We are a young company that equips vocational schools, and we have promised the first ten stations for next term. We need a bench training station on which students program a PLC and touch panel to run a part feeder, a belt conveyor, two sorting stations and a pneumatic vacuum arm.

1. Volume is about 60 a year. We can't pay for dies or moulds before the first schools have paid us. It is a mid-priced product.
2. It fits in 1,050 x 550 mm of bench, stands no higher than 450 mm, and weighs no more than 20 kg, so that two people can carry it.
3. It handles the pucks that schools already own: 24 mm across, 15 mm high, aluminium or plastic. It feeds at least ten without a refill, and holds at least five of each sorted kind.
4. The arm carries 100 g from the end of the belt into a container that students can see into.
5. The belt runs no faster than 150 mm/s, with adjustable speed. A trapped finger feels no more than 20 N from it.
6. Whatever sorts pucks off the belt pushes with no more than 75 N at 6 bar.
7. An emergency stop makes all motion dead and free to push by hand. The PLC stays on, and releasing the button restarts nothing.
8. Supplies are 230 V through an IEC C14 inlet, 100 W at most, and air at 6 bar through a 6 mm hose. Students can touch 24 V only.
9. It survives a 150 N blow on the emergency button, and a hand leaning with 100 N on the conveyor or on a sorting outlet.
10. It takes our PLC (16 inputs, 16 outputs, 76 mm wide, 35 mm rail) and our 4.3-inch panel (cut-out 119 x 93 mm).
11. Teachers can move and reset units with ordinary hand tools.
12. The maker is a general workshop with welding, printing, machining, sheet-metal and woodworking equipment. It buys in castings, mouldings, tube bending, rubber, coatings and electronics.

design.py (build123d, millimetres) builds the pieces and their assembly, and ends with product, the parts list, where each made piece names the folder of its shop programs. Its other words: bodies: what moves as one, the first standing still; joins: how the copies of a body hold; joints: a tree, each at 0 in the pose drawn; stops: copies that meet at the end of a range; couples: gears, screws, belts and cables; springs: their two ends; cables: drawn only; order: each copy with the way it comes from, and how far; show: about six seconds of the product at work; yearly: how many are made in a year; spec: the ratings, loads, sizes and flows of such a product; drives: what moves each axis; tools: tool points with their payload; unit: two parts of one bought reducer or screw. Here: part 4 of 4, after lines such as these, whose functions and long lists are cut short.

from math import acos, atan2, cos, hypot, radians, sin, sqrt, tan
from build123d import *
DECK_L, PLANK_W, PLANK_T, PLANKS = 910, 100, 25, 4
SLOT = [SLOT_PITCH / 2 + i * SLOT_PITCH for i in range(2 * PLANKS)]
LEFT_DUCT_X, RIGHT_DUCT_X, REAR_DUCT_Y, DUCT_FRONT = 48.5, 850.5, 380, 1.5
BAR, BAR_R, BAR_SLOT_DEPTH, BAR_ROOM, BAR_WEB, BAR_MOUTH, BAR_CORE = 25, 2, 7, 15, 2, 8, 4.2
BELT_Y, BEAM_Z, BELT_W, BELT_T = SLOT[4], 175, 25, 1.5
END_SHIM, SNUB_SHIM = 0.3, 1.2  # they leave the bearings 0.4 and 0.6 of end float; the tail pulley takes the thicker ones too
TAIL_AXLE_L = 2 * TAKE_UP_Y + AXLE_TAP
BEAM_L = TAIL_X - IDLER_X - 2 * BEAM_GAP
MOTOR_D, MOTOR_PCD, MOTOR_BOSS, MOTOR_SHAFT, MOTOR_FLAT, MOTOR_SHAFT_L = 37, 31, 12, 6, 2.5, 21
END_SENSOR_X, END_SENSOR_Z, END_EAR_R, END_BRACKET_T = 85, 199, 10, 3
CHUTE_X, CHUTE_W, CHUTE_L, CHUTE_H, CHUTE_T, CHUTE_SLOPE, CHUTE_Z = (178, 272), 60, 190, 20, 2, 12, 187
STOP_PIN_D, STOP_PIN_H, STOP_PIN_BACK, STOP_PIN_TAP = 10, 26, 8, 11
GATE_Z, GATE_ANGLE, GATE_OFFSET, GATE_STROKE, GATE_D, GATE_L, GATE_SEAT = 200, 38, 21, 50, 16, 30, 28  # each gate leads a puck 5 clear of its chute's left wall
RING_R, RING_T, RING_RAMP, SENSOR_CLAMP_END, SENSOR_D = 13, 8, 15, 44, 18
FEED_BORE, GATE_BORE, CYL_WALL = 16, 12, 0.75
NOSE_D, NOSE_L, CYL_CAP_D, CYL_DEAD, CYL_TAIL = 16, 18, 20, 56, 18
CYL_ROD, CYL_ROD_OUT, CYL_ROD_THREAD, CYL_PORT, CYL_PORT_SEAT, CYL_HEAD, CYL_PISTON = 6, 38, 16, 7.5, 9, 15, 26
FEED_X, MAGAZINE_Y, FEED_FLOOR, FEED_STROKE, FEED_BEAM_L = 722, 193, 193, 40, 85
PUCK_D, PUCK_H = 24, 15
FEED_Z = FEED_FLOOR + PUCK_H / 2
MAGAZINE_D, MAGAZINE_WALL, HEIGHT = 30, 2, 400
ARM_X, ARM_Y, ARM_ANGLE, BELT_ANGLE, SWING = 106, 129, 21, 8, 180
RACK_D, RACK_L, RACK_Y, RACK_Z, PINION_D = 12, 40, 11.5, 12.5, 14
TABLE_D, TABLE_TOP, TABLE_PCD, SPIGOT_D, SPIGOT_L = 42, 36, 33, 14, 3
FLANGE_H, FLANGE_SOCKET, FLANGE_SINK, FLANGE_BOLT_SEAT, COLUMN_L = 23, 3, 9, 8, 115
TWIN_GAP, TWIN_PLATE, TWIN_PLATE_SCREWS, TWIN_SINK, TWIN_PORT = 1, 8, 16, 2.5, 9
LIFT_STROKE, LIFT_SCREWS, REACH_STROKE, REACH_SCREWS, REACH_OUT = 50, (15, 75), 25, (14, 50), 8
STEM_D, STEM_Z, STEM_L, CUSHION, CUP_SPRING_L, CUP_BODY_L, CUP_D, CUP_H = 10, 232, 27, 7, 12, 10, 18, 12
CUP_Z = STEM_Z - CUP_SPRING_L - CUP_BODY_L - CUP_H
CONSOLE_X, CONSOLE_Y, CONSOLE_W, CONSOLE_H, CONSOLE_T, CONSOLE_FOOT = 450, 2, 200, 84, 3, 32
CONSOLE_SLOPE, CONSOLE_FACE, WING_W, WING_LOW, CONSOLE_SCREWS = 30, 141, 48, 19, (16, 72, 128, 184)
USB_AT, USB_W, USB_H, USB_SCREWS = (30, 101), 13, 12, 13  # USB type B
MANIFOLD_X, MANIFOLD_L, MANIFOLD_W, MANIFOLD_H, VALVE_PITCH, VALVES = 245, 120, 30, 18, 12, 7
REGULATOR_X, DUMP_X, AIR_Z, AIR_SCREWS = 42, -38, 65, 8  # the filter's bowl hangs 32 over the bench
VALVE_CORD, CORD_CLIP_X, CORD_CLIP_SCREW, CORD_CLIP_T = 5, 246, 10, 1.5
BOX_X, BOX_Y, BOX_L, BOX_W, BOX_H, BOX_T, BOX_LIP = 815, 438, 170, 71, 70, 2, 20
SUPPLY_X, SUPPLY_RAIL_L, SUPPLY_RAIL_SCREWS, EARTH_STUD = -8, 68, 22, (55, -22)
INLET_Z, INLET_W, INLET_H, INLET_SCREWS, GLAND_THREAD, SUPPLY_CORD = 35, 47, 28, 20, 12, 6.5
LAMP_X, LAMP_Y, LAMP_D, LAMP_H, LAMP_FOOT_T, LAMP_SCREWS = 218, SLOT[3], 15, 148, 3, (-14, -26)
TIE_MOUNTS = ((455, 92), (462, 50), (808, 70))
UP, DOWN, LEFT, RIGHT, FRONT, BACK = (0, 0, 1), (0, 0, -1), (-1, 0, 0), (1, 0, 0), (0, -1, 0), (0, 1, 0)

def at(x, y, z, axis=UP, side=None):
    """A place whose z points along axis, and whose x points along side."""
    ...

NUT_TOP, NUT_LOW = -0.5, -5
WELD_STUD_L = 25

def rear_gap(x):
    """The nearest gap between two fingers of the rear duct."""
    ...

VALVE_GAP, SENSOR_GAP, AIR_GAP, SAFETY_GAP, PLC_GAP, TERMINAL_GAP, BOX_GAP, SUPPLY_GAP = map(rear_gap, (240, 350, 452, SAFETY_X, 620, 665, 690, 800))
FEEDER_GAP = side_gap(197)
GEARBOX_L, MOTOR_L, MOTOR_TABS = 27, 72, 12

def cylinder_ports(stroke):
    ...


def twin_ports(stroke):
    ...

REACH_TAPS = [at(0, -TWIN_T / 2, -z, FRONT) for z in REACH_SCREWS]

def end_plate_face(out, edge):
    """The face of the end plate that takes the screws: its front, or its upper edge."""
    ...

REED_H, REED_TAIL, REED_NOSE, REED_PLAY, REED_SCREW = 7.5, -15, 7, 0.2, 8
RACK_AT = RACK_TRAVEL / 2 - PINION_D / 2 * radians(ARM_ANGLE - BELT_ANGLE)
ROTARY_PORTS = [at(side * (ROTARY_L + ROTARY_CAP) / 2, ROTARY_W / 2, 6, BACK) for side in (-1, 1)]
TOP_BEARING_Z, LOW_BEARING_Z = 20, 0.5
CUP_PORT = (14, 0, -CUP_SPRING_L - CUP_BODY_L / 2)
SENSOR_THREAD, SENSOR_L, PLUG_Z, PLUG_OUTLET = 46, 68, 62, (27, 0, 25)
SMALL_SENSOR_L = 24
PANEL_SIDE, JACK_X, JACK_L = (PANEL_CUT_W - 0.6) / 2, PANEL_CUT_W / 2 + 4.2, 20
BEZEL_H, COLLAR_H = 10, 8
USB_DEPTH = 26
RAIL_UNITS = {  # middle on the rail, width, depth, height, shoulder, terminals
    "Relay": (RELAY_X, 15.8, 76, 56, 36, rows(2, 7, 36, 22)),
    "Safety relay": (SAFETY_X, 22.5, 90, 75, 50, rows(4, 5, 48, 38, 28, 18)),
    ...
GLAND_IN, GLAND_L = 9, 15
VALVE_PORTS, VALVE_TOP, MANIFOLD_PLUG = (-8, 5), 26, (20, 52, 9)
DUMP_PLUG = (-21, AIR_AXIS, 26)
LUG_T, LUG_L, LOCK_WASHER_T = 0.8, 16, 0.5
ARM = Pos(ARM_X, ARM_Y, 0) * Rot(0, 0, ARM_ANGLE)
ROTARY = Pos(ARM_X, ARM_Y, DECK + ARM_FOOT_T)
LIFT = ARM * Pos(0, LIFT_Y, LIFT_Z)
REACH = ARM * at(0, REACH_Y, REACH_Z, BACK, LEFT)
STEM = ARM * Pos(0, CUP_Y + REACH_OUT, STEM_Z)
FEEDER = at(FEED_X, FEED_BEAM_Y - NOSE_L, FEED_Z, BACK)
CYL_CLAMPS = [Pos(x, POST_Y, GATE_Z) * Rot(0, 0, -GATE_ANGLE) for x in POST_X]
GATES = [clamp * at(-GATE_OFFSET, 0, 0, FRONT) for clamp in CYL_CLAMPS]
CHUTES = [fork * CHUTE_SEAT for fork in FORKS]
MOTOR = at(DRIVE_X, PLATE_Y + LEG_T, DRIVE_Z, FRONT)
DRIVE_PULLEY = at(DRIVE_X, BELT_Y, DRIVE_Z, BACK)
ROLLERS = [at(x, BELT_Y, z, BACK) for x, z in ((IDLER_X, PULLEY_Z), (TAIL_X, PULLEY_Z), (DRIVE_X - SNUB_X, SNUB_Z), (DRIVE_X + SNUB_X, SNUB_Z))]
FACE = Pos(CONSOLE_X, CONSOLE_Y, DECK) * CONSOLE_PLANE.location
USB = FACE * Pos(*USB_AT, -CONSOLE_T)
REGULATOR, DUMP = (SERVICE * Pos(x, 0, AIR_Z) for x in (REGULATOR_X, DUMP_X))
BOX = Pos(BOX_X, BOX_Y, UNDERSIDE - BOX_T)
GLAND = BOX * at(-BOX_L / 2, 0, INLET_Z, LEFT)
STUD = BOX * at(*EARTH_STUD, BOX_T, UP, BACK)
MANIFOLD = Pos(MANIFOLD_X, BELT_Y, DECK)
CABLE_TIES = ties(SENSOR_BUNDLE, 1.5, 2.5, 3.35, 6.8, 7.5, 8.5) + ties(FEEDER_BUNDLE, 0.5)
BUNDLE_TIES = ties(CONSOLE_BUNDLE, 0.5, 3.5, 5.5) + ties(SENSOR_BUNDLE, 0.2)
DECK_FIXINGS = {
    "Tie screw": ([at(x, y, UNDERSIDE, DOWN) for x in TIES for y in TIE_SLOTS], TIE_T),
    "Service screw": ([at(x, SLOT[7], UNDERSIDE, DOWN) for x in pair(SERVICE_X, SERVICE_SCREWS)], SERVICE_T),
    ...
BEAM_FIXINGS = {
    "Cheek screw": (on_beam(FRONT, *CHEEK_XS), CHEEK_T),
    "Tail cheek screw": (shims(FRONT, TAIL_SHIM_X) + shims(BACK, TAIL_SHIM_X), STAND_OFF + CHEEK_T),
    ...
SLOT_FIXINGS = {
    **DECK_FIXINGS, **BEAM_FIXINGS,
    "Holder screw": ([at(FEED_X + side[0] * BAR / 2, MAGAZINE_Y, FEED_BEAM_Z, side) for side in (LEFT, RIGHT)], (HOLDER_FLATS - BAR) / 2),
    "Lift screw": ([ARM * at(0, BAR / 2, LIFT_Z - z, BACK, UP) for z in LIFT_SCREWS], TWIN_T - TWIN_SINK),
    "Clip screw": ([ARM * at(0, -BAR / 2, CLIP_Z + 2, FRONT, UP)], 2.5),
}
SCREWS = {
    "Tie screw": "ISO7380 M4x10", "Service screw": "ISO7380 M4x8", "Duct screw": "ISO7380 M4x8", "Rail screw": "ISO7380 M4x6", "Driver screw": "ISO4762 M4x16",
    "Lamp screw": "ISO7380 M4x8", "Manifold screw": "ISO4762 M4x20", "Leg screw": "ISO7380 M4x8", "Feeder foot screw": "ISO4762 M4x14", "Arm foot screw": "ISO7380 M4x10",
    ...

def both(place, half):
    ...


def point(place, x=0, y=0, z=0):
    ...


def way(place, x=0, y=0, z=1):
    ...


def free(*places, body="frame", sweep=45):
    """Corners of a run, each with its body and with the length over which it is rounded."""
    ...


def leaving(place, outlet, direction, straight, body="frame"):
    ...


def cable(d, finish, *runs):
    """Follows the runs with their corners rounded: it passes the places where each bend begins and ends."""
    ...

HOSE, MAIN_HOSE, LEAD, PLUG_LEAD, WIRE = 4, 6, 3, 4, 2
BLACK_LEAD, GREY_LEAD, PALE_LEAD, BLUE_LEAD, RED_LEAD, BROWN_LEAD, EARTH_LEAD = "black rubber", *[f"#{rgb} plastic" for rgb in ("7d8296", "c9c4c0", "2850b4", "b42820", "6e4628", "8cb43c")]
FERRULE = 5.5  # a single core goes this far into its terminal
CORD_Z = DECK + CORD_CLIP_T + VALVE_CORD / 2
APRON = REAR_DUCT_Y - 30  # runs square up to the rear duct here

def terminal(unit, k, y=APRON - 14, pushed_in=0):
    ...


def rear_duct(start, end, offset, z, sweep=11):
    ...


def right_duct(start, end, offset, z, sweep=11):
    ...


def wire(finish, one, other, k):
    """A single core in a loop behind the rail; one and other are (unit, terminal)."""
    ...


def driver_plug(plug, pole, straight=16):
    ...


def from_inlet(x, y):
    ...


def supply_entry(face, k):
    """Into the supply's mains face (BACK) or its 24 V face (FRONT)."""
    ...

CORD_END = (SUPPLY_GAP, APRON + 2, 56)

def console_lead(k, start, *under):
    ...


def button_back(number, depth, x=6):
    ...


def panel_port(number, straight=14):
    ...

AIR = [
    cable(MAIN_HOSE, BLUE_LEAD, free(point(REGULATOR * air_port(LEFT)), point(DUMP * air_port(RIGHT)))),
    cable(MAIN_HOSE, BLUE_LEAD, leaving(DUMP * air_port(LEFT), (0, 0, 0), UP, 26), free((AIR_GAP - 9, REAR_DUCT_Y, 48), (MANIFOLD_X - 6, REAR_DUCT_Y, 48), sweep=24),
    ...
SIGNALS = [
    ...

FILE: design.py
    cable(LEAD, BLACK_LEAD, console_lead(5, button_back(1, 34, -6), (452, 72, 104)), right_duct(FEEDER_GAP + 6, SAFETY_GAP - 2, -6, 57), terminal("Safety relay", 5, APRON - 10)),
    cable(LEAD, BLACK_LEAD, console_lead(3, panel_port(0), (500, 66, 88), (456, 72, 94)), right_duct(FEEDER_GAP - 5, SUPPLY_GAP - 7, 3, 57), terminal("Supply terminals", 8)),
    cable(LEAD, GREY_LEAD, console_lead(4, panel_port(1), (500, 72, 82), (454, 78, 90)), right_duct(FEEDER_GAP + 5, PLC_GAP - 7, 1, 55), terminal("PLC", 0)),
    cable(HOSE, BLACK_LEAD, leaving(USB, (0, 0, -USB_DEPTH), DOWN, 28), panel_port(2, 22)[::-1]),
    cable(LEAD, BLACK_LEAD, free((LAMP_X, LAMP_Y + LAMP_D / 2, 57), (LAMP_X, LAMP_Y + 25, 57), (rear_gap(LAMP_X - 12), 240, 57)), rear_duct(rear_gap(LAMP_X - 12), PLC_GAP + 6, 4, 57), terminal("PLC", 30)),
    cable(LEAD, BLACK_LEAD, leaving(DUMP, DUMP_PLUG, LEFT, 40), free((AIR_GAP + 3, 404, 64), (AIR_GAP + 3, REAR_DUCT_Y - 3, 64), (SAFETY_GAP + 5, REAR_DUCT_Y - 3, 64), (SAFETY_GAP + 5, APRON, 64), sweep=11),
          terminal("Safety relay", 14)),
    cable(VALVE_CORD, GREY_LEAD, leaving(MANIFOLD, MANIFOLD_PLUG, BACK, 12), free((CORD_CLIP_X, SLOT[6] - 17, CORD_Z), sweep=13),
          free((CORD_CLIP_X, REAR_DUCT_Y + 5, CORD_Z), (PLC_GAP - 1, REAR_DUCT_Y + 5, 50), (PLC_GAP - 1, APRON, 54), sweep=19), terminal("PLC", 24, APRON - 16)),
    *[wire(BLUE_LEAD, ("Sensor terminals", 15 + k), ("PLC", 19 - k), k) for k in range(14)],
]

POWER = [  # each entry of a terminal takes one core
    *[cable(WIRE, finish, from_inlet(x, 0), supply_entry(BACK, k)) for finish, x, k in ((BROWN_LEAD, 8, 0), (BLUE_LEAD, -8, 1))],
    cable(WIRE, EARTH_LEAD, leaving(STUD, (LUG_L, 0, 2), RIGHT, 14), free(point(BOX, EARTH_STUD[0] - 8, 16, 14)), from_inlet(16, -8)[::-1]),
    *[cable(WIRE, finish, leaving(GLAND, (0, side, -GLAND_IN), DOWN, 7), supply_entry(FRONT, k)) for finish, side, k in ((RED_LEAD, 1.5, 0), (BLUE_LEAD, -1.5, 1))],
    cable(SUPPLY_CORD, BLACK_LEAD, free(point(GLAND, z=-GLAND_IN), (BOX_GAP, BOX_Y, 48), (BOX_GAP, REAR_DUCT_Y, 48), (SUPPLY_GAP, REAR_DUCT_Y, 48), CORD_END, sweep=22)),  # 24 V, two cores of 1 mm2
    *[cable(WIRE, finish, free(CORD_END), terminal("Supply terminals", k, APRON - 20, FERRULE)) for finish, k in ((RED_LEAD, 11), (BLUE_LEAD, 23))],
    *[wire(RED_LEAD, ("Supply terminals", k), load, 2 * k) for k, load in enumerate([
        ("PLC", 39), ("PLC", 29), ("Sensor terminals", 14), ("Safety relay", 7), ("Safety relay", 11), ("Safety relay", 10), ("Safety relay", 9), ("Safety relay", 8)])],
    *[wire(BLUE_LEAD, ("Supply terminals", 12 + k), load, 2 * k + 1) for k, load in enumerate([("PLC", 38), ("PLC", 2), ("Sensor terminals", 29), ("Safety relay", 6), ("Relay", 3)])],
    *[wire(RED_LEAD, one, other, 2 * k) for k, (one, other) in enumerate([
        (("Safety relay", 12), ("PLC", 20)), (("Safety relay", 13), ("Relay", 1)), (("Safety relay", 15), ("Sensor terminals", 13)), (("PLC", 28), ("Relay", 2))])],
    cable(WIRE, RED_LEAD, driver_plug(0, 1), free((528, 348, 70)), terminal("Relay", 0, 340, FERRULE)),
    cable(WIRE, BLUE_LEAD, driver_plug(0, 0, 24), free((530, 356, 54)), terminal("Supply terminals", 17, 356, FERRULE)),
    *[cable(WIRE, finish, leaving(MOTOR, (side * MOTOR_TABS, 0, -MOTOR_L - 5), DOWN, 20 - 3 * side), free((470, 346 - 3 * side, 70)), driver_plug(1, pole, 19 - 3 * side)[::-1])
      for finish, side, pole in ((RED_LEAD, -1, 1), (BLACK_LEAD, 1, 0))],
]


# ---------------------------------------------------------------- product
def named(piece, *numbers):
    return [f"{piece}-{n}" for n in numbers]


def all_of(piece, count):
    return named(piece, *range(1, count + 1))


def nuts(*fixings):
    """The slot nuts of these screws."""
    owners = [name for name, (places, grip) in SLOT_FIXINGS.items() for _ in places]
    return [f"Slot nut-{i + 1}" for i, name in enumerate(owners) if name in fixings]


def thread(size, pitch, place, depth, male=False):
    return {"male": male, "d": size, "pitch": pitch, "from": point(place), "to": point(place, z=-depth)}


def made(name, material, finish, **more):
    return {name: {"folder": name.lower().replace(" ", "_"), "material": material, "finish": finish, **more}}


def bought(name, what, finish, material, grams, *threads, **more):
    return {name: {"bought": what, "finish": finish, "material": material, "grams": grams, **({"threads": list(threads)} if threads else {}), **more}}


def put(what, direction, travel=40, **more):
    return {"put": [what] if isinstance(what, str) else what, "from": list(direction), "travel": travel, **more}


def group(name, steps, direction, travel):
    return [{"group": name, "steps": steps}, put("@" + name, direction, travel)]


def first(*names):
    return {"put": list(names)}


PROFILE, BAR_STOCK, SHEET, STAINLESS, ACETAL = "aluminium 6063-T6", "aluminium 6061-T6", "aluminium 5052-H32", "stainless steel 304", "acetal (POM)"
AXLE_STEEL = "stainless steel 303"
ALU, STEEL, BLACK, WHITE, DUCT_GREY = "aluminium", "stainless steel", "black plastic", "white plastic", "#c3c6bf plastic"
GEARMOTOR = "geared DC motor 37 mm, 24 V 10 W, 50:1, 60 rpm"
FEED_CYLINDER = f"pneumatic cylinder ISO 6432, bore {FEED_BORE}, stroke 40, magnetic piston"
GATE_CYLINDER = f"pneumatic cylinder ISO 6432, bore {GATE_BORE}, stroke 50, magnetic piston"
ROTARY_UNIT = "pneumatic rotary cylinder with table, double rack and pinion, bore 12, 180 degrees"
LIFT_UNIT, REACH_UNIT = "twin-rod pneumatic cylinder, bore 10, stroke 50", "twin-rod pneumatic cylinder, bore 10, stroke 25"
PLUNGER_UNIT = "spring plunger for suction cups, M10 x 1, stroke 7, with compression spring 0.5 x 8.5 x 18"
BAND_UNIT = "worm-drive band clip for a reed switch on bore 16"
PLUG_UNIT = "angled connector M12, keyed, 4 contacts, with coupling nut"
PANEL_UNIT = "touch panel 4.3 inch, 24 V 3 W, RS-485 and USB"
VALVE_UNIT = "valve manifold with seven 5/2 solenoid valves, 24 V 1 W, manual overrides"


def cylinder_threads(stroke):
    return [thread(NOSE_D, 1.5, Pos(0, 0, NOSE_L), NOSE_L, True), *[thread(5, 0.8, port, 4.5) for port in cylinder_ports(stroke)]]


def twin_threads(stroke):
    return [thread(5, 0.8, port, 4.2) for port in twin_ports(stroke)]


ROD_THREAD = thread(CYL_ROD, 1, Pos(0, 0, CYL_ROD_OUT), CYL_ROD_THREAD, True)
PORT_THREAD = thread(5, 0.8, Pos(), 3.5, True)
SENSOR_THREADS = [thread(SENSOR_D, 1, Pos(0, 0, SENSOR_THREAD), SENSOR_THREAD, True), thread(12, 1, Pos(0, 0, SENSOR_L), SENSOR_L - PLUG_Z, True)]
BARREL_THREAD, COLLAR_THREAD = thread(22, 1.5, Pos(), CONSOLE_T + COLLAR_H, True), thread(22, 1.5, Pos(), COLLAR_H + 1)
AIR_THREADS = [thread(4, 0.7, place, 8) for place in both(at(0, 0, 0, FRONT), AIR_SCREWS)]

PIECES = {
    **made("Deck plank", PROFILE, ALU), **made("Front plank", PROFILE, ALU), **made("End strip", PROFILE, ALU), **made("Cross tie", BAR_STOCK, ALU),
    **made("Conveyor beam", PROFILE, ALU), **made("Cheek", STAINLESS, STEEL), **made("End pulley", BAR_STOCK, ALU), **made("Snub roller", BAR_STOCK, ALU),
    **made("End axle", AXLE_STEEL, STEEL), **made("Snub axle", AXLE_STEEL, STEEL), **made("Bearing spacer", BAR_STOCK, ALU), **made("Drive pulley", BAR_STOCK, ALU),
    **made("Front tail cheek", STAINLESS, STEEL), **made("Rear tail cheek", STAINLESS, STEEL), **made("Tail axle", AXLE_STEEL, STEEL), **made("Stub axle", AXLE_STEEL, STEEL),
    **made("Cover stay", AXLE_STEEL, STEEL, folder="snub_axle"), **made("Beam shim", STAINLESS, STEEL), **made("End stop", STAINLESS, STEEL),
    **made("Drive plate", SHEET, ALU), **made("Left leg", SHEET, ALU), **made("Right leg", SHEET, ALU), **made("Rear leg", SHEET, ALU), **made("Drive cover", SHEET, ALU),
    **made("Beam block", BAR_STOCK, ALU), **made("Belt guide", SHEET, "black paint"), **made("Sensor bracket", STAINLESS, STEEL),
    **made("Chute", STAINLESS, STEEL), **made("Chute bracket", BAR_STOCK, ALU),
    **made("Stop pin", ACETAL, WHITE), **made("Post", BAR_STOCK, ALU), **made("Sensor rod", BAR_STOCK, ALU), **made("Gate", BAR_STOCK, ALU),
    **made("Post foot", ACETAL, BLACK), **made("Cylinder clamp", ACETAL, BLACK), **made("Cross clamp", ACETAL, BLACK), **made("Sensor clamp", ACETAL, BLACK),
    **made("Feeder foot", BAR_STOCK, ALU), **made("Feeder post", PROFILE, ALU), **made("Feeder beam", PROFILE, ALU), **made("Cylinder mount", ACETAL, BLACK),
    **made("Pusher", ACETAL, WHITE), **made("Magazine holder", BAR_STOCK, "#969294 paint"), **made("Magazine liner", ACETAL, WHITE), **made("Magazine tube", "acrylic", "clear"),
    **made("Metal puck", BAR_STOCK, ALU), **made("Plastic puck", "PVC", "#e8c63a plastic"),
    **made("Arm foot", BAR_STOCK, ALU), **made("Arm flange", BAR_STOCK, "black paint"), **made("Arm column", PROFILE, ALU),
    **made("Reach plate", STAINLESS, STEEL), **made("Cup plate", STAINLESS, STEEL),
    **made("Collecting tube", "acrylic", "clear"), **made("Tube foot", "PETG", "#5fd0e6 plastic"),
    **made("Console", STAINLESS, STEEL), **made("Service bracket", STAINLESS, STEEL), **made("Supply tray", STAINLESS, STEEL), **made("Supply cover", STAINLESS, STEEL),
    **made("Motor driver", "FR4", "green plastic"),

    **{name: {"bought": standard, "finish": "blackened steel" if name in ("Block bolt", "Console screw") else "zinc steel"} for name, standard in SCREWS.items()},
    "Block nut": {"bought": "ISO4032 M5"}, "Earth nut": {"bought": "ISO4032 M4"}, "Inlet nut": {"bought": "ISO4032 M3"}, "Rod nut": {"bought": "ISO4035 M6"}, "Nose nut": {"bought": "ISO4035 M16x1.5"},
    "Sleeve nut": {"bought": "ISO4035 M10x1"}, "Part sensor nut": {"bought": "ISO4035 M8x1"}, "Inner ring": {"bought": "BEARING 6800"}, "Outer ring": {"bought": "BEARING 6800"},
    **bought("Chute stud", f"capacitor-discharge weld stud ISO 13918 PT M4 x {WELD_STUD_L}", STEEL, STAINLESS, 2.3, thread(4, 0.7, Pos(0, 0, -1.5), WELD_STUD_L - 1.5, True)),
    "Chute nut": {"bought": "ISO4032 M4"}, "Take-up nut": {"bought": "ISO4032 M4"}, "Gland nut": {"bought": "ISO4035 M12x1.5"}, "Clinch nut": {"bought": "CLINCH M4", "finish": "blackened steel"},
    **bought("Nose set screw", "set screw M4 x 6 with nylon tip", "blackened steel", "steel", 0.4, thread(4, 0.7, Pos(), 5, True)),
    **bought("Slot nut", "T-slot nut M4 for slot 6, with spring ball", "zinc steel", "steel", 2.9, thread(4, 0.7, Pos(0, 0, NUT_TOP), NUT_TOP - NUT_LOW)),
    **bought("End shim", f"shim ring 10 x 13 x {END_SHIM}", STEEL, "steel", 0.12), **bought("Snub shim", f"shim ring 10 x 13 x {SNUB_SHIM}", STEEL, "steel", 0.5),
    **bought("Board spacer", "nylon spacer 4.3 x 8 x 8", WHITE, "PA6", 0.3),
    **bought("Rubber foot", "screw-on rubber foot 20 x 10 with steel insert", "black rubber", "rubber", 4),
    **bought("Left duct", "slotted wiring duct 25 x 35, cut to 366", DUCT_GREY, "PVC", 55), **bought("Right duct", "slotted wiring duct 25 x 35, cut to 366, opened for a bundle", DUCT_GREY, "PVC", 55),
    **bought("Rear duct", "slotted wiring duct 25 x 35, cut to 827", DUCT_GREY, "PVC", 125),
    **bought("Side duct lid", "lid for wiring duct 25, cut to 366", DUCT_GREY, "PVC", 22), **bought("Rear duct lid", "lid for wiring duct 25, cut to 827", DUCT_GREY, "PVC", 50),
    **bought("Belt", "endless conveyor belt 25 x 1.5, polyurethane on fabric", "#6487d8 plastic", "TPU", 75),
    **bought("Gearmotor", GEARMOTOR, "zinc steel", "steel", 290, *[thread(3, 0.5, place, 7) for place in PolarLocations(MOTOR_PCD / 2, 4, 45).local_locations]),
    **bought("Motor shaft", GEARMOTOR, STEEL, "steel", 7),
    **bought("Feed cylinder", FEED_CYLINDER, ALU, "aluminium", 60, *cylinder_threads(FEED_STROKE)), **bought("Feed rod", FEED_CYLINDER, "chrome", "steel", 30, ROD_THREAD),
    **bought("Gate cylinder", GATE_CYLINDER, ALU, "aluminium", 58, *cylinder_threads(GATE_STROKE)), **bought("Gate rod", GATE_CYLINDER, "chrome", "steel", 29, ROD_THREAD),
    **bought("Flow control", "elbow flow control M5 for 4 mm hose", BLACK, "PBT", 8, PORT_THREAD),
    **bought("Arm flow control", "elbow flow control M5 with sunk needle, for 4 mm hose", BLACK, "PBT", 7, PORT_THREAD),
    **bought("Rotary body", ROTARY_UNIT, ALU, "aluminium", 130),
    **bought("Rotary end cap", ROTARY_UNIT, "#8c8478 paint", "aluminium", 22, thread(5, 0.8, ROTARY_PORTS[0], 4.2)),
    **bought("Rotary stop cap", ROTARY_UNIT, "#8c8478 paint", "aluminium", 30, thread(5, 0.8, ROTARY_PORTS[1], 4.2)),
    **bought("Lower table bearing", ROTARY_UNIT, STEEL, "steel", 5), **bought("Upper table bearing", ROTARY_UNIT, STEEL, "steel", 7), **bought("Rack piston", ROTARY_UNIT, STEEL, "steel", 33),
    **bought("Rotary table", ROTARY_UNIT, ALU, "aluminium", 60, *[thread(3, 0.5, Pos(0, 0, TABLE_TOP) * place, 7.5) for place in PolarLocations(TABLE_PCD / 2, 4).local_locations]),
    **bought("Lift cylinder", LIFT_UNIT, ALU, "aluminium", 135, *twin_threads(LIFT_STROKE)),
    **bought("Lift rods", LIFT_UNIT, "blackened steel", "steel", 70, *[thread(3, 0.5, place, 7) for place in both(end_plate_face(0, False), TWIN_PLATE_SCREWS)]),
    **bought("Reach cylinder", REACH_UNIT, ALU, "aluminium", 100, *twin_threads(REACH_STROKE), *[thread(4, 0.7, place, 8) for place in REACH_TAPS]),
    **bought("Reach rods", REACH_UNIT, "blackened steel", "steel", 58, *[thread(3, 0.5, place, 7) for place in both(end_plate_face(REACH_OUT, True), TWIN_PLATE_SCREWS)]),
    **bought("Plunger sleeve", PLUNGER_UNIT, "chrome", "brass", 11, thread(STEM_D, 1, Pos(0, 0, STEM_L), STEM_L, True)),
    **bought("Plunger", PLUNGER_UNIT, "chrome", "brass", 20), **bought("Plunger spring", PLUNGER_UNIT, STEEL, "spring steel", 0.3),
    **bought("Suction cup", "bellows suction cup 18 mm, silicone", "#e6e4d2 plastic", "silicone", 1),
    **bought("Vacuum ejector", "in-line vacuum ejector, nozzle 0.7, with silencer", WHITE, "PBT", 7), **bought("Ejector clip", "screw-on double pipe clip 13 mm", "#e4e4b4 plastic", "PA6", 3),
    **bought("Reed switch", "reed switch for dovetail grooves, 24 V 100 mA, with LED", BLACK, "PA6", 4, thread(3, 0.5, Pos(0, 0, REED_H), REED_H - REED_PLAY)),
    **bought("Band switch", "reed switch for round cylinders, 24 V 100 mA", BLACK, "PA6", 4),
    **bought("Switch band", BAND_UNIT, STEEL, "steel", 2, flexible=True), **bought("Band screw", BAND_UNIT, STEEL, "steel", 3),
    **bought("Optical sensor", "diffuse optical sensor M18, teachable, range 100, 24 V 30 mA, PNP", "#5cbc4a plastic", "PBT", 25, *SENSOR_THREADS),
    **bought("Inductive sensor", "inductive sensor M18, flush, range 8 on all metals (factor 1), 24 V 10 mA, PNP", STEEL, "brass", 50, *SENSOR_THREADS),
    **bought("Optical sensor nut", "plastic sensor nut M18 x 1", BLACK, "PA6", 1.5, thread(SENSOR_D, 1, Pos(0, 0, 4), 4)),
    **bought("Inductive sensor nut", "brass sensor nut M18 x 1", STEEL, "brass", 7, thread(SENSOR_D, 1, Pos(0, 0, 4), 4)),
    **bought("Sensor plug", PLUG_UNIT, "#7d8296 plastic", "TPU", 9), **bought("Plug nut", PLUG_UNIT, STEEL, "brass", 7, thread(12, 1, Pos(0, 0, SENSOR_L - PLUG_Z), SENSOR_L - PLUG_Z)),
    **bought("Part sensor", "diffuse optical sensor M8, range 12, 24 V 15 mA, PNP", STEEL, "brass", 8, thread(8, 1, Pos(0, 0, SMALL_SENSOR_L - 4), SMALL_SENSOR_L - 4, True)),
    **bought("Touch panel", PANEL_UNIT, "#2a2c32 plastic", "PC-ABS", 230), **bought("Panel front", PANEL_UNIT, "#aab0c2 plastic", "PC", 7),
    **bought("Touch screen", PANEL_UNIT, "#c6cbea plastic", "glass", 18),
    **bought("Panel clamp", "hook clamp for the touch panel, M4", "zinc steel", "steel", 5, thread(4, 0.7, Pos(JACK_X, 0, -16), 4)),
    **bought("Stop bezel", "push button 22 mm, red", BLACK, "PA6", 9, BARREL_THREAD), **bought("Stop button", "push button 22 mm, red", "#e0607a plastic", "PA6", 4),
    **bought("Start bezel", "push button 22 mm, green", BLACK, "PA6", 9, BARREL_THREAD), **bought("Start button", "push button 22 mm, green", "#52d0b8 plastic", "PA6", 4),
    **bought("Emergency bezel", "emergency stop button 22 mm, mushroom 40, turn to release", BLACK, "PA6", 9, BARREL_THREAD),
    **bought("Emergency button", "emergency stop button 22 mm, mushroom 40, turn to release", "#c83246 plastic", "PA6", 22),
    **bought("Contact block", "switch contact block, two contacts 24 V 3 A, on fixing collar M22", BLACK, "PA6", 22, COLLAR_THREAD),
    **bought("Emergency contacts", "switch contact block, two break contacts 24 V 6 A, on fixing collar M22", "#962c24 plastic", "PA6", 34, COLLAR_THREAD),
    **bought("USB socket", "panel socket USB type B", BLACK, "PVC", 12, *[thread(3, 0.5, place, 8) for place in both(Pos(), USB_SCREWS)]),
    **bought("Cable tie", "cable tie 3.6 x 100", BLACK, "PA6", 0.2), **bought("Bundle tie", "cable tie 3.6 x 140", BLACK, "PA6", 0.3), **bought("Hose tie", "cable tie 3.6 x 100", BLACK, "PA6", 0.2),
    **bought("Earth washer", "toothed lock washer DIN 6798 M4", "zinc steel", "steel", 0.1), **bought("Earth lug", "crimp ring terminal M4", "zinc steel", "copper", 0.7),
    **bought("Tie mount", "self-adhesive cable tie mount 20 x 20", BLACK, "PA6", 1),
    **bought("Mounting rail", "top-hat rail EN 60715 35 x 7.5, cut to 295", "zinc steel", "steel", 100),
    **bought("Supply rail", "top-hat rail EN 60715 35 x 7.5, cut to 68", "zinc steel", "steel", 23),
    **bought("PLC", "PLC 24 V 6 W, 16 inputs, 16 transistor outputs in two groups with a feed each, RS-485", "#55585e plastic", "PC-ABS", 280),
    **bought("Power supply", "rail power supply 230 V to 24 V 4 A, class II, short-circuit protected", "#3c3f46 plastic", "PC-ABS", 280),
    **bought("Cable gland", "cable gland M12 x 1.5 with cord grip, for 3.5 to 7 mm", DUCT_GREY, "PA6", 4, thread(GLAND_THREAD, 1.5, Pos(), GLAND_IN, True)),
    **bought("Cord clip", "screw-on cable clamp (P-clip) 5 mm", BLACK, "PA6", 0.6),
    **bought("Relay", "relay module, coil 24 V 0.5 W with diode, contact 8 A", "#70747c plastic", "PA6", 55),
    **bought("Safety relay", "two-channel safety relay 24 V 2 W with monitored reset, three make contacts 6 A and one break contact", "#e6c020 plastic", "PA6", 170),
    **bought("Sensor terminals", "strip of 14 three-wire sensor terminal blocks and one feed block", "#2f8fd0 plastic", "PA6", 170),
    **bought("Supply terminals", "strip of 12 double-level terminal blocks 24 A, each level bridged", "#a02c24 plastic", "PA6", 160),
    **bought("Signal lamp", "five-colour LED signal lamp with buzzer, 24 V 2 W", WHITE, "PC", 40),
    **bought("Manifold", VALVE_UNIT, ALU, "aluminium", 220), **bought("Valve", VALVE_UNIT, "#d9d9d2 plastic", "aluminium", 45),
    **bought("Blanking plug", "blanking plug for a 4 mm push-in port", WHITE, "PBT", 0.3),
    **bought("Filter regulator", "air filter regulator 0 to 4 bar with key lock, gauge and slide shut-off valve, 6 mm push-in", "dark grey paint", "aluminium", 175, *AIR_THREADS),
    **bought("Dump valve", "3/2 solenoid soft-start and dump valve, normally closed, 24 V 2 W, 6 mm push-in, with silencer", "dark grey paint", "aluminium", 120, *AIR_THREADS),
    **bought("Mains inlet", "mains inlet IEC C14 230 V with switch, fuse 2 A and insulating boot", BLACK, "PA6", 30),
}

ROLLER_NAMES = ("End pulley-1", "End pulley-2", "Snub roller-1", "Snub roller-2")
ROLLER_BODIES = ("idler", "tail pulley", "left snub", "right snub")
OUTWARD, ARM_LEFT, ARM_RIGHT, INWARD = way(ARM, 0, 1, 0), way(ARM, -1, 0, 0), way(ARM, 1, 0, 0), way(ARM, 0, -1, 0)

BODIES = {
    "frame": ["Deck plank-1"],
    "drive pulley": ["Motor shaft-1", "Drive pulley-1", "Pulley set screw-1", "Outer ring-9"],
    **{body: [name, *named("Outer ring", 2 * i + 1, 2 * i + 2)] for i, (body, name) in enumerate(zip(ROLLER_BODIES, ROLLER_NAMES))},
    "pusher": ["Feed rod-1", "Pusher-1", "Rod nut-3"],
    "puck": ["Metal puck-1"],
    "stack": ["Plastic puck-1", "Metal puck-2", "Plastic puck-2"],
    "plastic gate": ["Gate rod-1", "Gate-1", "Rod nut-1"],
    "metal gate": ["Gate rod-2", "Gate-2", "Rod nut-2"],
    "rear rack": ["Rack piston-1"],
    "front rack": ["Rack piston-2"],
    "column": ["Rotary table-1", "Arm flange-1", *all_of("Flange screw", 4), "Arm column-1", "Column screw-1", *nuts("Lift screw", "Clip screw"), "Lift cylinder-1", *all_of("Lift screw", 2),
               "Ejector clip-1", "Clip screw-1", "Vacuum ejector-1", *named("Arm flow control", 3, 4), *named("Reed switch", 3, 4), *named("Reed screw", 3, 4)],
    "head": ["Lift rods-1", "Reach plate-1", *all_of("Reach plate screw", 2), "Reach cylinder-1", *all_of("Reach screw", 2), *named("Arm flow control", 5, 6), *named("Reed switch", 5, 6), *named("Reed screw", 5, 6),
             "Hose tie-1"],
    "slide": ["Reach rods-1", "Cup plate-1", *all_of("Cup plate screw", 2), "Plunger sleeve-1", *all_of("Sleeve nut", 2)],
    "cup": ["Plunger-1", "Suction cup-1"],
}

SWIVEL_RANGE = [BELT_ANGLE - ARM_ANGLE, BELT_ANGLE - ARM_ANGLE + SWING]
REACH_RANGE = [-REACH_OUT, REACH_STROKE - REACH_OUT]
RACK_RATIO = radians(PINION_D / 2)
FEED_TRAVEL = BELT_Y - MAGAZINE_Y


def joint(name, kind, on, moves, place, axis, travel=None, **more):
    return {"name": name, "type": kind, "on": on, "moves": moves, "at": point(place), "axis": list(axis), **({"range": list(travel)} if travel else {}), **more}


JOINTS = [
    joint("swivel", "hinge", "frame", "column", ROTARY * Pos(0, 0, TOP_BEARING_Z), UP, SWIVEL_RANGE),
    joint("lift", "slide", "column", "head", LIFT, UP, (0, LIFT_STROKE)),
    joint("reach", "slide", "head", "slide", REACH, OUTWARD, REACH_RANGE),
    joint("cushion", "slide", "slide", "cup", STEM, UP, (0, CUSHION)),
    joint("rear rack", "slide", "frame", "rear rack", ROTARY * Pos(RACK_AT, RACK_Y, RACK_Z), LEFT, [RACK_RATIO * a for a in SWIVEL_RANGE]),
    joint("front rack", "slide", "frame", "front rack", ROTARY * Pos(-RACK_AT, -RACK_Y, RACK_Z), RIGHT, [RACK_RATIO * a for a in SWIVEL_RANGE]),
    joint("feeder", "slide", "frame", "pusher", FEEDER, BACK, (0, FEED_STROKE), after={"puck": FEED_TRAVEL}),
    joint("puck", "slide", "frame", "puck", Pos(FEED_X, MAGAZINE_Y, FEED_Z), BACK, (0, FEED_TRAVEL), comes_out=True),
    joint("stack", "slide", "frame", "stack", Pos(FEED_X, MAGAZINE_Y, FEED_Z + PUCK_H), UP, (0, HEIGHT - FEED_FLOOR), comes_out=True, lifts_off=True),
    joint("plastic gate", "slide", "frame", "plastic gate", GATES[0], way(GATES[0]), (0, GATE_STROKE)),
    joint("metal gate", "slide", "frame", "metal gate", GATES[1], way(GATES[1]), (0, GATE_STROKE)),
    joint("belt", "hinge", "frame", "drive pulley", DRIVE_PULLEY, FRONT),
    *[joint(body, "hinge", "frame", body, place, FRONT) for body, place in zip(ROLLER_BODIES, ROLLERS)],
]


def drive(name, fixed, moving, rated, peak, speed):
    return {"joint": name, "by": [fixed, moving], "rated": rated, "peak": peak, "speed": speed}


def bearing(n):
    return [f"Inner ring-{n}", f"Outer ring-{n}"]


def roller_steps(i, axle, shims):
    """Both bearings are pressed into the roller, and the axle goes through them."""
    return [first(ROLLER_NAMES[i]), put(bearing(2 * i + 1), FRONT, 15), put(f"Bearing spacer-{i + 1}", BACK, 25), put(bearing(2 * i + 2), BACK, 15),
            put(axle, BACK, TAIL_AXLE_L), put(shims[0], FRONT, 20), put(shims[1], BACK, 20)]


def station_steps(i):
    n, gate, clamp = i + 1, GATES[i], CYL_CLAMPS[i]
    sensor = ("Optical sensor", "Inductive sensor")[i]
    return [
        put(f"Post foot-{n}", BACK), put(named("Post foot screw", 2 * n - 1, 2 * n), BACK, 70), put(f"Post-{n}", UP), put(f"Pinch screw-{n}", RIGHT, 25),
        *group(f"gate {n}", [first(f"Cylinder clamp-{n}"), put([f"Gate cylinder-{n}", f"Gate rod-{n}"], way(gate, z=-1), 60), put(f"Nose nut-{n}", way(gate)), put(f"Rod nut-{n}", way(gate)),
                             put(f"Gate-{n}", way(gate)), put(named("Flow control", 2 * n + 1, 2 * n + 2), UP, 15), put(f"Pinch screw-{n + 2}", way(clamp, 0, -1, 0), 25)], UP, 100),
        put(f"Cross clamp-{n}", UP, 60), put(f"Pinch screw-{n + 4}", FRONT, 25),
        *group(f"sensor {n}", [first(f"Sensor clamp-{n}"), put(f"{sensor}-1", UP), put(f"{sensor} nut-1", UP, 60), put(f"{sensor} nut-2", DOWN), put([f"Sensor plug-{n}", f"Plug nut-{n}"], UP, 15),
                               put(f"Sensor rod-{n}", BACK), put(f"Clamp set screw-{n}", RIGHT, 15)], FRONT, 100),
        put(f"Pinch screw-{n + 6}", UP, 25),
    ]


def take_up_steps(n):
    return [put(f"Take-up nut-{n}", UP, 20), put(f"Take-up screw-{n}", RIGHT)]


FACE_OUT, FACE_IN = way(FACE), way(FACE, z=-1)

CONSOLE_STEPS = [
    first("Console-1"), put(named("Clinch nut", 1, 2, 3, 4), UP, 10), put(["Touch panel-1", "Panel front-1", "Touch screen-1"], FACE_OUT, 50),
    *[{"put": [f"Panel clamp-{n}"], "path": [[3.2 * v for v in FACE_OUT], [6 * side, 0, 0], [40 * v for v in FACE_IN]]} for n, side in ((1, 1), (2, -1))],
    put(all_of("Jack screw", 2), FACE_IN), *[put([f"{name} bezel-1", f"{name} button-1"], FACE_OUT) for name in ("Stop", "Start", "Emergency")],
    put([*all_of("Contact block", 2), "Emergency contacts-1"], FACE_IN, 60), put("USB socket-1", FACE_IN, 60), put(all_of("USB screw", 2), FACE_OUT),
]

SUPPLY_STEPS = [
    first("Supply tray-1"), put(named("Clinch nut", 5, 6, 7, 8), DOWN, 10),
    put("Earth stud-1", DOWN), put("Earth washer-1", UP, 80), put("Earth lug-1", UP, 80), put("Earth nut-1", UP, 80),
    put("Mains inlet-1", RIGHT), put(all_of("Inlet screw", 2), RIGHT), put(all_of("Inlet nut", 2), LEFT, 30), put("Cable gland-1", LEFT), put("Gland nut-1", RIGHT, 30),
    put("Supply rail-1", UP, 80), put(all_of("Supply rail screw", 2), UP, 80),
]

# The conveyor is built on the bench with its chutes, where a straight driver reaches every screw and nut
CONVEYOR_STEPS = [
    first("Drive plate-1"), put(["Gearmotor-1", "Motor shaft-1"], BACK), put(all_of("Motor screw", 4), FRONT),
    *group("drive pulley", [first("Drive pulley-1"), put(bearing(9), FRONT, 15)], FRONT, 40), put("Pulley set screw-1", RIGHT),
    put(all_of("Cover stay", 2), FRONT), put(named("Stay screw", 1, 2), BACK),
    *[step for i in (2, 3) for step in group(ROLLER_BODIES[i], roller_steps(i, f"Snub axle-{i - 1}", named("Snub shim", 2 * i - 1, 2 * i)), UP, 60)],
    put(all_of("Snub screw", 2), BACK, 50),
    *group("beam", [first("Conveyor beam-1"), put(nuts(*BEAM_FIXINGS), LEFT, BEAM_L + 20), put("Beam block-1", DOWN), put(all_of("Block screw", 2), DOWN, 50),
                    put("Cheek-1", FRONT), put(named("Cheek screw", 1, 2), FRONT), *group("idler", roller_steps(0, "End axle-1", named("End shim", 1, 2)), BACK, 40),
                    put("Cheek-2", BACK), put("End stop-1", BACK), put("Sensor bracket-1", BACK), put(all_of("Bracket screw", 2), BACK),
                    put("Axle screw-1", FRONT), put("Axle screw-2", BACK), put("Part sensor-1", BACK), put("Part sensor nut-1", BACK),
                    put("Rear tail cheek-1", BACK), put(named("Cheek screw", 5, 6), BACK), put("Beam shim-7", UP, 30),
                    *group("tail pulley", roller_steps(1, "Tail axle-1", named("Snub shim", 1, 2)), FRONT, 60), *take_up_steps(2)], UP, 80),
    put(named("Beam screw", 1, 2, 3, 4), BACK), put(named("Beam shim", 1, 2), UP, 30), put("Block bolt-1", FRONT, 50), put("Block nut-1", BACK),
    # The beam hangs on its rear side alone, and the endless belt slides on from the front
    put("Belt-1", FRONT, 50), put("Front tail cheek-1", FRONT), put(named("Cheek screw", 3, 4), FRONT), put("Beam shim-6", UP, 30), *take_up_steps(1),
    *group("cover", [first("Drive cover-1"), put("Stub axle-1", BACK), put("Stub screw-1", FRONT)], FRONT, 20), put(named("Stay screw", 3, 4), FRONT),
    put(["Left leg-1", "Right leg-1"], FRONT, 90), put(all_of("Front leg screw", 2), FRONT),
    put("Belt guide-1", FRONT), put(named("Guide screw", 1, 2), FRONT), put("Belt guide-2", BACK), put(named("Guide screw", 3, 4), BACK), put(named("Beam shim", 4, 5), UP),
    put(all_of("Chute bracket", 2), FRONT), put(all_of("Chute bracket screw", 4), FRONT, 60),
    *[step for n in (1, 2) for step in group(f"chute {n}", [first(f"Chute-{n}"), put(named("Chute stud", *range(4 * n - 3, 4 * n + 1)), way(CHUTES[0], z=-1)),
                                                        put(f"Stop pin-{n}", way(CHUTES[0])), put(f"Stop pin screw-{n}", way(CHUTES[0], z=-1))], way(CHUTES[0]), 30)],
    put(all_of("Chute nut", 8), way(CHUTES[0], z=-1), 25),
]

ORDER = [
    first("Deck plank-1"), put("Front plank-1", FRONT), *[put(name, BACK) for name in named("Deck plank", 2, 3)],
    put(nuts(*DECK_FIXINGS), LEFT, DECK_L),
    put(all_of("Cross tie", 2), DOWN), put(all_of("Tie screw", 8), DOWN), put(all_of("Rubber foot", 4), DOWN), put(all_of("Foot screw", 4), DOWN),
    put(all_of("End strip", 2), UP), put(all_of("Strip screw", 4), UP), put(all_of("Tie mount", len(TIE_MOUNTS)), UP, 10),
    # All that is screwed from below goes on while the deck is still in its turning frame
    *group("console", CONSOLE_STEPS, UP, 40), put(all_of("Console screw", 4), DOWN),
    *group("air", [first("Service bracket-1"), put(["Filter regulator-1", "Dump valve-1"], BACK), put([*all_of("Regulator screw", 2), *all_of("Dump valve screw", 2)], FRONT)], BACK, 50),
    put(all_of("Service screw", 2), DOWN),
    *group("supply", SUPPLY_STEPS, BACK, 50), put(all_of("Tray screw", 2), DOWN),
    put("Power supply-1", UP, 80), put("Supply cover-1", UP, 80), put(all_of("Supply cover screw", 2), UP),
    put("Rear duct-1", UP), put(["Left duct-1", "Right duct-1"], UP), put(all_of("Duct screw", 7), UP, 50),
    put("Mounting rail-1", UP), put(all_of("Rail screw", 2), UP), put([f"{name}-1" for name in RAIL_UNITS], UP),
    put(all_of("Board spacer", 4), UP), put("Motor driver-1", UP), put(all_of("Driver screw", 4), UP),
    put("Signal lamp-1", UP), put(all_of("Lamp screw", 2), UP, LAMP_H),
    put(["Manifold-1", *all_of("Valve", VALVES)], UP), put(all_of("Manifold screw", 2), UP, 60), put("Blanking plug-1", UP), put("Cord clip-1", UP), put("Cord clip screw-1", UP),

    put("Rear leg-1", UP), put(named("Leg screw", 1, 2), UP, 150),
    *group("conveyor", CONVEYOR_STEPS, UP, 160),
    put(named("Leg screw", 3, 4, 5, 6), UP, 150), put(named("Beam screw", 5, 6), BACK), put("Beam shim-3", UP, 30),
    *station_steps(0), *station_steps(1),

    put("Arm foot-1", UP), put(all_of("Arm foot screw", 2), UP),
    *group("rotary table", [first("Rotary body-1", "Rotary end cap-1", "Rotary stop cap-1", "Lower table bearing-1", "Upper table bearing-1", "Rotary table-1", *all_of("Rack piston", 2)),
                            put("Reed switch-1", LEFT, 50), put("Reed switch-2", RIGHT, 50), put([*named("Reed screw", 1, 2), *named("Arm flow control", 1, 2)], BACK)], UP, 40),
    put(all_of("Rotary screw", 2), UP),
    *group("column", [first("Arm column-1"), put(nuts("Lift screw", "Clip screw"), UP, COLUMN_L), put("Arm flange-1", DOWN), put("Column screw-1", DOWN)], UP, 40),
    put(all_of("Flange screw", 4), UP, 140),
    *group("lift", [first("Lift cylinder-1", "Lift rods-1"), put(named("Arm flow control", 3, 4), ARM_LEFT), put(named("Reed switch", 3, 4), DOWN, 90), put(named("Reed screw", 3, 4), ARM_RIGHT),
                    put("Reach plate-1", UP), put(all_of("Reach plate screw", 2), UP),
                    *group("reach", [first("Reach cylinder-1", "Reach rods-1"), put(named("Reed switch", 5, 6), INWARD, 60),
                                     put([*named("Arm flow control", 5, 6), "Reed screw-6"], ARM_RIGHT), put("Reed screw-5", ARM_LEFT)], UP, 40),
                    put(all_of("Reach screw", 2), DOWN, 120)], UP, 120),
    put(all_of("Lift screw", 2), OUTWARD, 25),
    put("Ejector clip-1", INWARD), put("Clip screw-1", INWARD), put("Vacuum ejector-1", UP, 100),
    *group("gripper", [first("Plunger sleeve-1", "Plunger-1", "Plunger spring-1"), put("Sleeve nut-1", UP), put("Cup plate-1", UP), put("Sleeve nut-2", UP), put("Suction cup-1", DOWN)], UP, 70),
    put(all_of("Cup plate screw", 2), UP),
    put("Tube foot-1", UP, 30), put(all_of("Tube foot screw", 2), UP), put("Collecting tube-1", UP, 30),

    *group("feeder", [first("Feeder post-1"), put("Feeder foot-1", DOWN), put("Post screw-1", DOWN), put("Feeder beam-1", UP), put("Feeder beam screw-1", UP),
                      put(nuts("Holder screw"), BACK), *group("holder", [first("Magazine holder-1"), put("Magazine liner-1", UP, 50)], UP, 40),
                      put("Holder screw-1", LEFT), put("Holder screw-2", RIGHT), put("Part sensor-2", RIGHT), put("Part sensor nut-2", RIGHT)], FRONT, 60),
    put(all_of("Feeder foot screw", 2), UP),
    put("Cylinder mount-1", FRONT), put("Mount screw-1", FRONT), put(["Feed cylinder-1", "Feed rod-1"], FRONT, 60), put("Nose set screw-1", RIGHT),
    {"put": ["Rod nut-3"], "path": [[0, 15, 0], [0, 0, 40]]}, put("Pusher-1", BACK, 120),
    put(named("Flow control", 1, 2), DOWN, 15), put("Band switch-1", UP), {"put": ["Switch band-1"], "in_place": "opened"}, put("Band screw-1", UP),
    *[put(name, UP, 80) for name in ("Metal puck-1", "Plastic puck-1", "Metal puck-2", "Plastic puck-2")], put("Magazine tube-1", UP),

    {"put": [*all_of("Cable tie", len(CABLE_TIES)), *all_of("Bundle tie", len(BUNDLE_TIES)), "Hose tie-1"], "in_place": "tied"},
    put("Rear duct lid-1", UP, 15), put(all_of("Side duct lid", 2), UP, 15),
]

product = {
    "name": "PLC training station with pneumatic arm",
    "yearly": 60,
    "pieces": PIECES,
    "bodies": BODIES,
    "joins": [
        *[[f"Outer ring-{n}", ROLLER_NAMES[(n - 1) // 2], "press"] for n in range(1, 9)], ["Outer ring-9", "Drive pulley-1", "press"], ["Magazine liner-1", "Magazine holder-1", "press"],
        *[[f"Clinch nut-{n}", "Console-1" if n <= len(CONSOLE_SCREWS) else "Supply tray-1", "press"] for n in range(1, 9)],
        *[[f"Chute stud-{n}", f"Chute-{(n + 3) // 4}", "weld"] for n in range(1, 9)],
        ["Side duct lid-1", "Left duct-1", "snap"], ["Side duct lid-2", "Right duct-1", "snap"], ["Rear duct lid-1", "Rear duct-1", "snap"],
        *[[f"{name}-1", "Mounting rail-1", "snap"] for name in RAIL_UNITS], ["Power supply-1", "Supply rail-1", "snap"],
        *[[f"{clamp}-{n}", f"Post-{n}", "clamp"] for clamp in ("Post foot", "Cylinder clamp", "Cross clamp") for n in (1, 2)],
        *[[f"Cross clamp-{n}", f"Sensor rod-{n}", "clamp"] for n in (1, 2)],
        ["Switch band-1", "Feed cylinder-1", "clamp"], ["Switch band-1", "Band switch-1", "clamp"], ["Ejector clip-1", "Vacuum ejector-1", "clamp"],
        ["Band screw-1", "Switch band-1", "weld"], ["Touch screen-1", "Touch panel-1", "glue"], ["Panel front-1", "Touch panel-1", "glue"],  # as these units are sold
        ["Suction cup-1", "Plunger-1", "press"],  # stretched over the barb
        ["Blanking plug-1", "Valve-1", "press"],  # held by the port's collet
        ["Magazine tube-1", "Magazine holder-1", "rests"], ["Collecting tube-1", "Tube foot-1", "rests"],
        ["Metal puck-2", "Plastic puck-1", "rests"], ["Plastic puck-2", "Metal puck-2", "rests"],
        *[[name, "Front plank-1", "glue"] for name in all_of("Tie mount", len(TIE_MOUNTS))],
    ],
    "joints": JOINTS,
    "stops": [{"joint": name, "at": end, "between": between} for name, ends, between in (
        ("lift", (0, LIFT_STROKE), ["Lift rods-1", "Lift cylinder-1"]), ("reach", REACH_RANGE, ["Reach rods-1", "Reach cylinder-1"]),
        ("cushion", (0, CUSHION), ["Plunger-1", "Plunger sleeve-1"]), ("feeder", (0, FEED_STROKE), ["Feed rod-1", "Feed cylinder-1"]),
        ("plastic gate", (0, GATE_STROKE), ["Gate rod-1", "Gate cylinder-1"]), ("metal gate", (0, GATE_STROKE), ["Gate rod-2", "Gate cylinder-2"])) for end in ends],
    "couples": [
        # With the take-up set to 18 N in each strand the drive pulley pulls 14 N against 3.5 N of drag, and slips on a trapped finger.
        # The belt isn't crossed; the snub rollers turn backward because they run on its back
        *[{"follows": body, "drive": "belt", "between": [name, "Drive pulley-1"], "belt": "Belt-1", "crossed": "snub" in body} for body, name in zip(ROLLER_BODIES, ROLLER_NAMES)],
        *[{"follows": rack, "drive": "swivel", "ratio": RACK_RATIO, "between": [name, "Rotary table-1"], "unit": True} for rack, name in (("rear rack", "Rack piston-1"), ("front rack", "Rack piston-2"))],
    ],
    "springs": [{"copy": "Plunger spring-1", "from": ["cup", point(STEM, z=-CUP_SPRING_L)], "to": ["slide", point(STEM)]}],
    "drives": [  # air at 3.5 bar, 4 at most, on the outstroke; the twin cylinders pull back with 35 N, the feeder with 60 N, the gates with 30 N
        drive("swivel", "Rotary body-1", "Rotary table-1", 0.35, 0.4, 150),
        drive("lift", "Lift cylinder-1", "Lift rods-1", 55, 63, 100),
        drive("reach", "Reach cylinder-1", "Reach rods-1", 55, 63, 100),
        drive("feeder", "Feed cylinder-1", "Feed rod-1", 70, 80, 150),
        drive("plastic gate", "Gate cylinder-1", "Gate rod-1", 40, 45, 250),
        drive("metal gate", "Gate cylinder-2", "Gate rod-2", 40, 45, 250),
        drive("belt", "Gearmotor-1", "Motor shaft-1", 0.5, 1.2, 360),
    ],
    "tools": [{"on": "Suction cup-1", "at": point(STEM, z=CUP_Z - STEM_Z), "payload_kg": 0.1}],
    # Rails: mains 230 V 0.5 A, from the switched and fused inlet to the supply, all inside the supply box, which is earthed at its own stud.
    #   24 V 4 A from the supply, by a cord through the box's gland to the supply terminals (upper row 24 V, lower row 0 V, one core in each entry):
    #   PLC 0.25 A, touch panel 0.15 A, sensors 0.1 A, safety relay 0.1 A, lamp 0.1 A. Valves, dump valve, lamp and panel return by entries 19 to 22.
    #   24 V through the safety relay's three make contacts: the feed of Q0 to Q7 0.35 A; belt motor 0.5 A (1.2 A stalled); dump valve 0.1 A.
    # Stop: each of the emergency button's two contacts drops the safety relay. Belt and valves go dead, and the dump valve shuts off the air and vents the manifold,
    #   so that no cylinder is driven home and each can be pushed aside by hand. Releasing the button restarts nothing: the start button's second contact resets the relay.
    # Belt motor: output Q7, relay, PWM driver with speed trimmer, two 0.75 mm2 cores. Valves: Q0 to Q6, one cable of 8 x 0.14 mm2.
    #   Five lamp colours and the buzzer: Q8 to Q13, whose feed stays on in a stop, one cable of 7 x 0.14 mm2.
    # Inputs, each by its own lead and terminal: I0 optical, I1 inductive, I2 and I3 swivel, I4 and I5 lift, I6 and I7 reach, I8 belt end, I9 magazine,
    #   I10 feeder out, I11 stop, I12 start, I13 the safety relay's break contact. Touch panel: a supply lead, RS-485 to the PLC, and USB to the console's socket.
    # Air at 6 bar: slide valve, filter regulator locked at 3.5 bar, dump valve, 6 mm hose to the manifold; valves 1 to 7 for vacuum, reach, lift, swivel, feeder and the two gates, by 4 mm hose.
    #   With air on and the valves at rest the lift is up, and reach, feeder and gates are drawn in.
    "cables": AIR + SIGNALS + POWER,
    "order": ORDER,
    "show": [
        {"move": {"belt": 240, "metal gate": GATE_STROKE, "lift": LIFT_STROKE}, "seconds": 0.7},
        {"move": {"belt": 480, "metal gate": 0, "plastic gate": GATE_STROKE, "swivel": SWIVEL_RANGE[0], "reach": REACH_RANGE[1]}, "seconds": 0.7},
        {"move": {"lift": 0, "cushion": 6, "plastic gate": 0}, "seconds": 0.6},
        {"move": {"lift": LIFT_STROKE, "cushion": 0}, "seconds": 0.6},
        {"move": {"swivel": SWIVEL_RANGE[1], "reach": REACH_RANGE[0]}, "seconds": 1.3},
        {"move": {"lift": 0, "feeder": FEED_STROKE - FEED_TRAVEL}, "seconds": 0.6},
        {"move": {"lift": LIFT_STROKE, "feeder": FEED_STROKE, "puck": FEED_TRAVEL}, "seconds": 0.6},
        {"move": {"swivel": 0, "reach": 0}, "seconds": 1.2},
    ],
    "spec": {"size": [910, 480, 400], "grams": 18000, "volts": 230, "watts": 100,
             "loads": [{"on": "Emergency button-1", "newtons": 150, "way": FACE_IN},  # a blow; then a hand that leans on a chute, and on the conveyor's free end
                       {"on": "Chute-1", "newtons": 100, "way": list(DOWN), "at": point(CHUTES[0], y=3 * STOP_PIN_BACK - CHUTE_L)},
                       {"on": "Conveyor beam-1", "newtons": 100, "way": list(DOWN), "at": [END_SENSOR_X, BELT_Y, BEAM_Z + BAR / 2]}],
             "flows": [{"of": "air", "bar": 0.6, "in": point(STEM, z=CUP_Z - STEM_Z + 2), "out": point(STEM, CUP_PORT[0] - 2, 0, CUP_PORT[2]), "bore": 1.5}]},
}
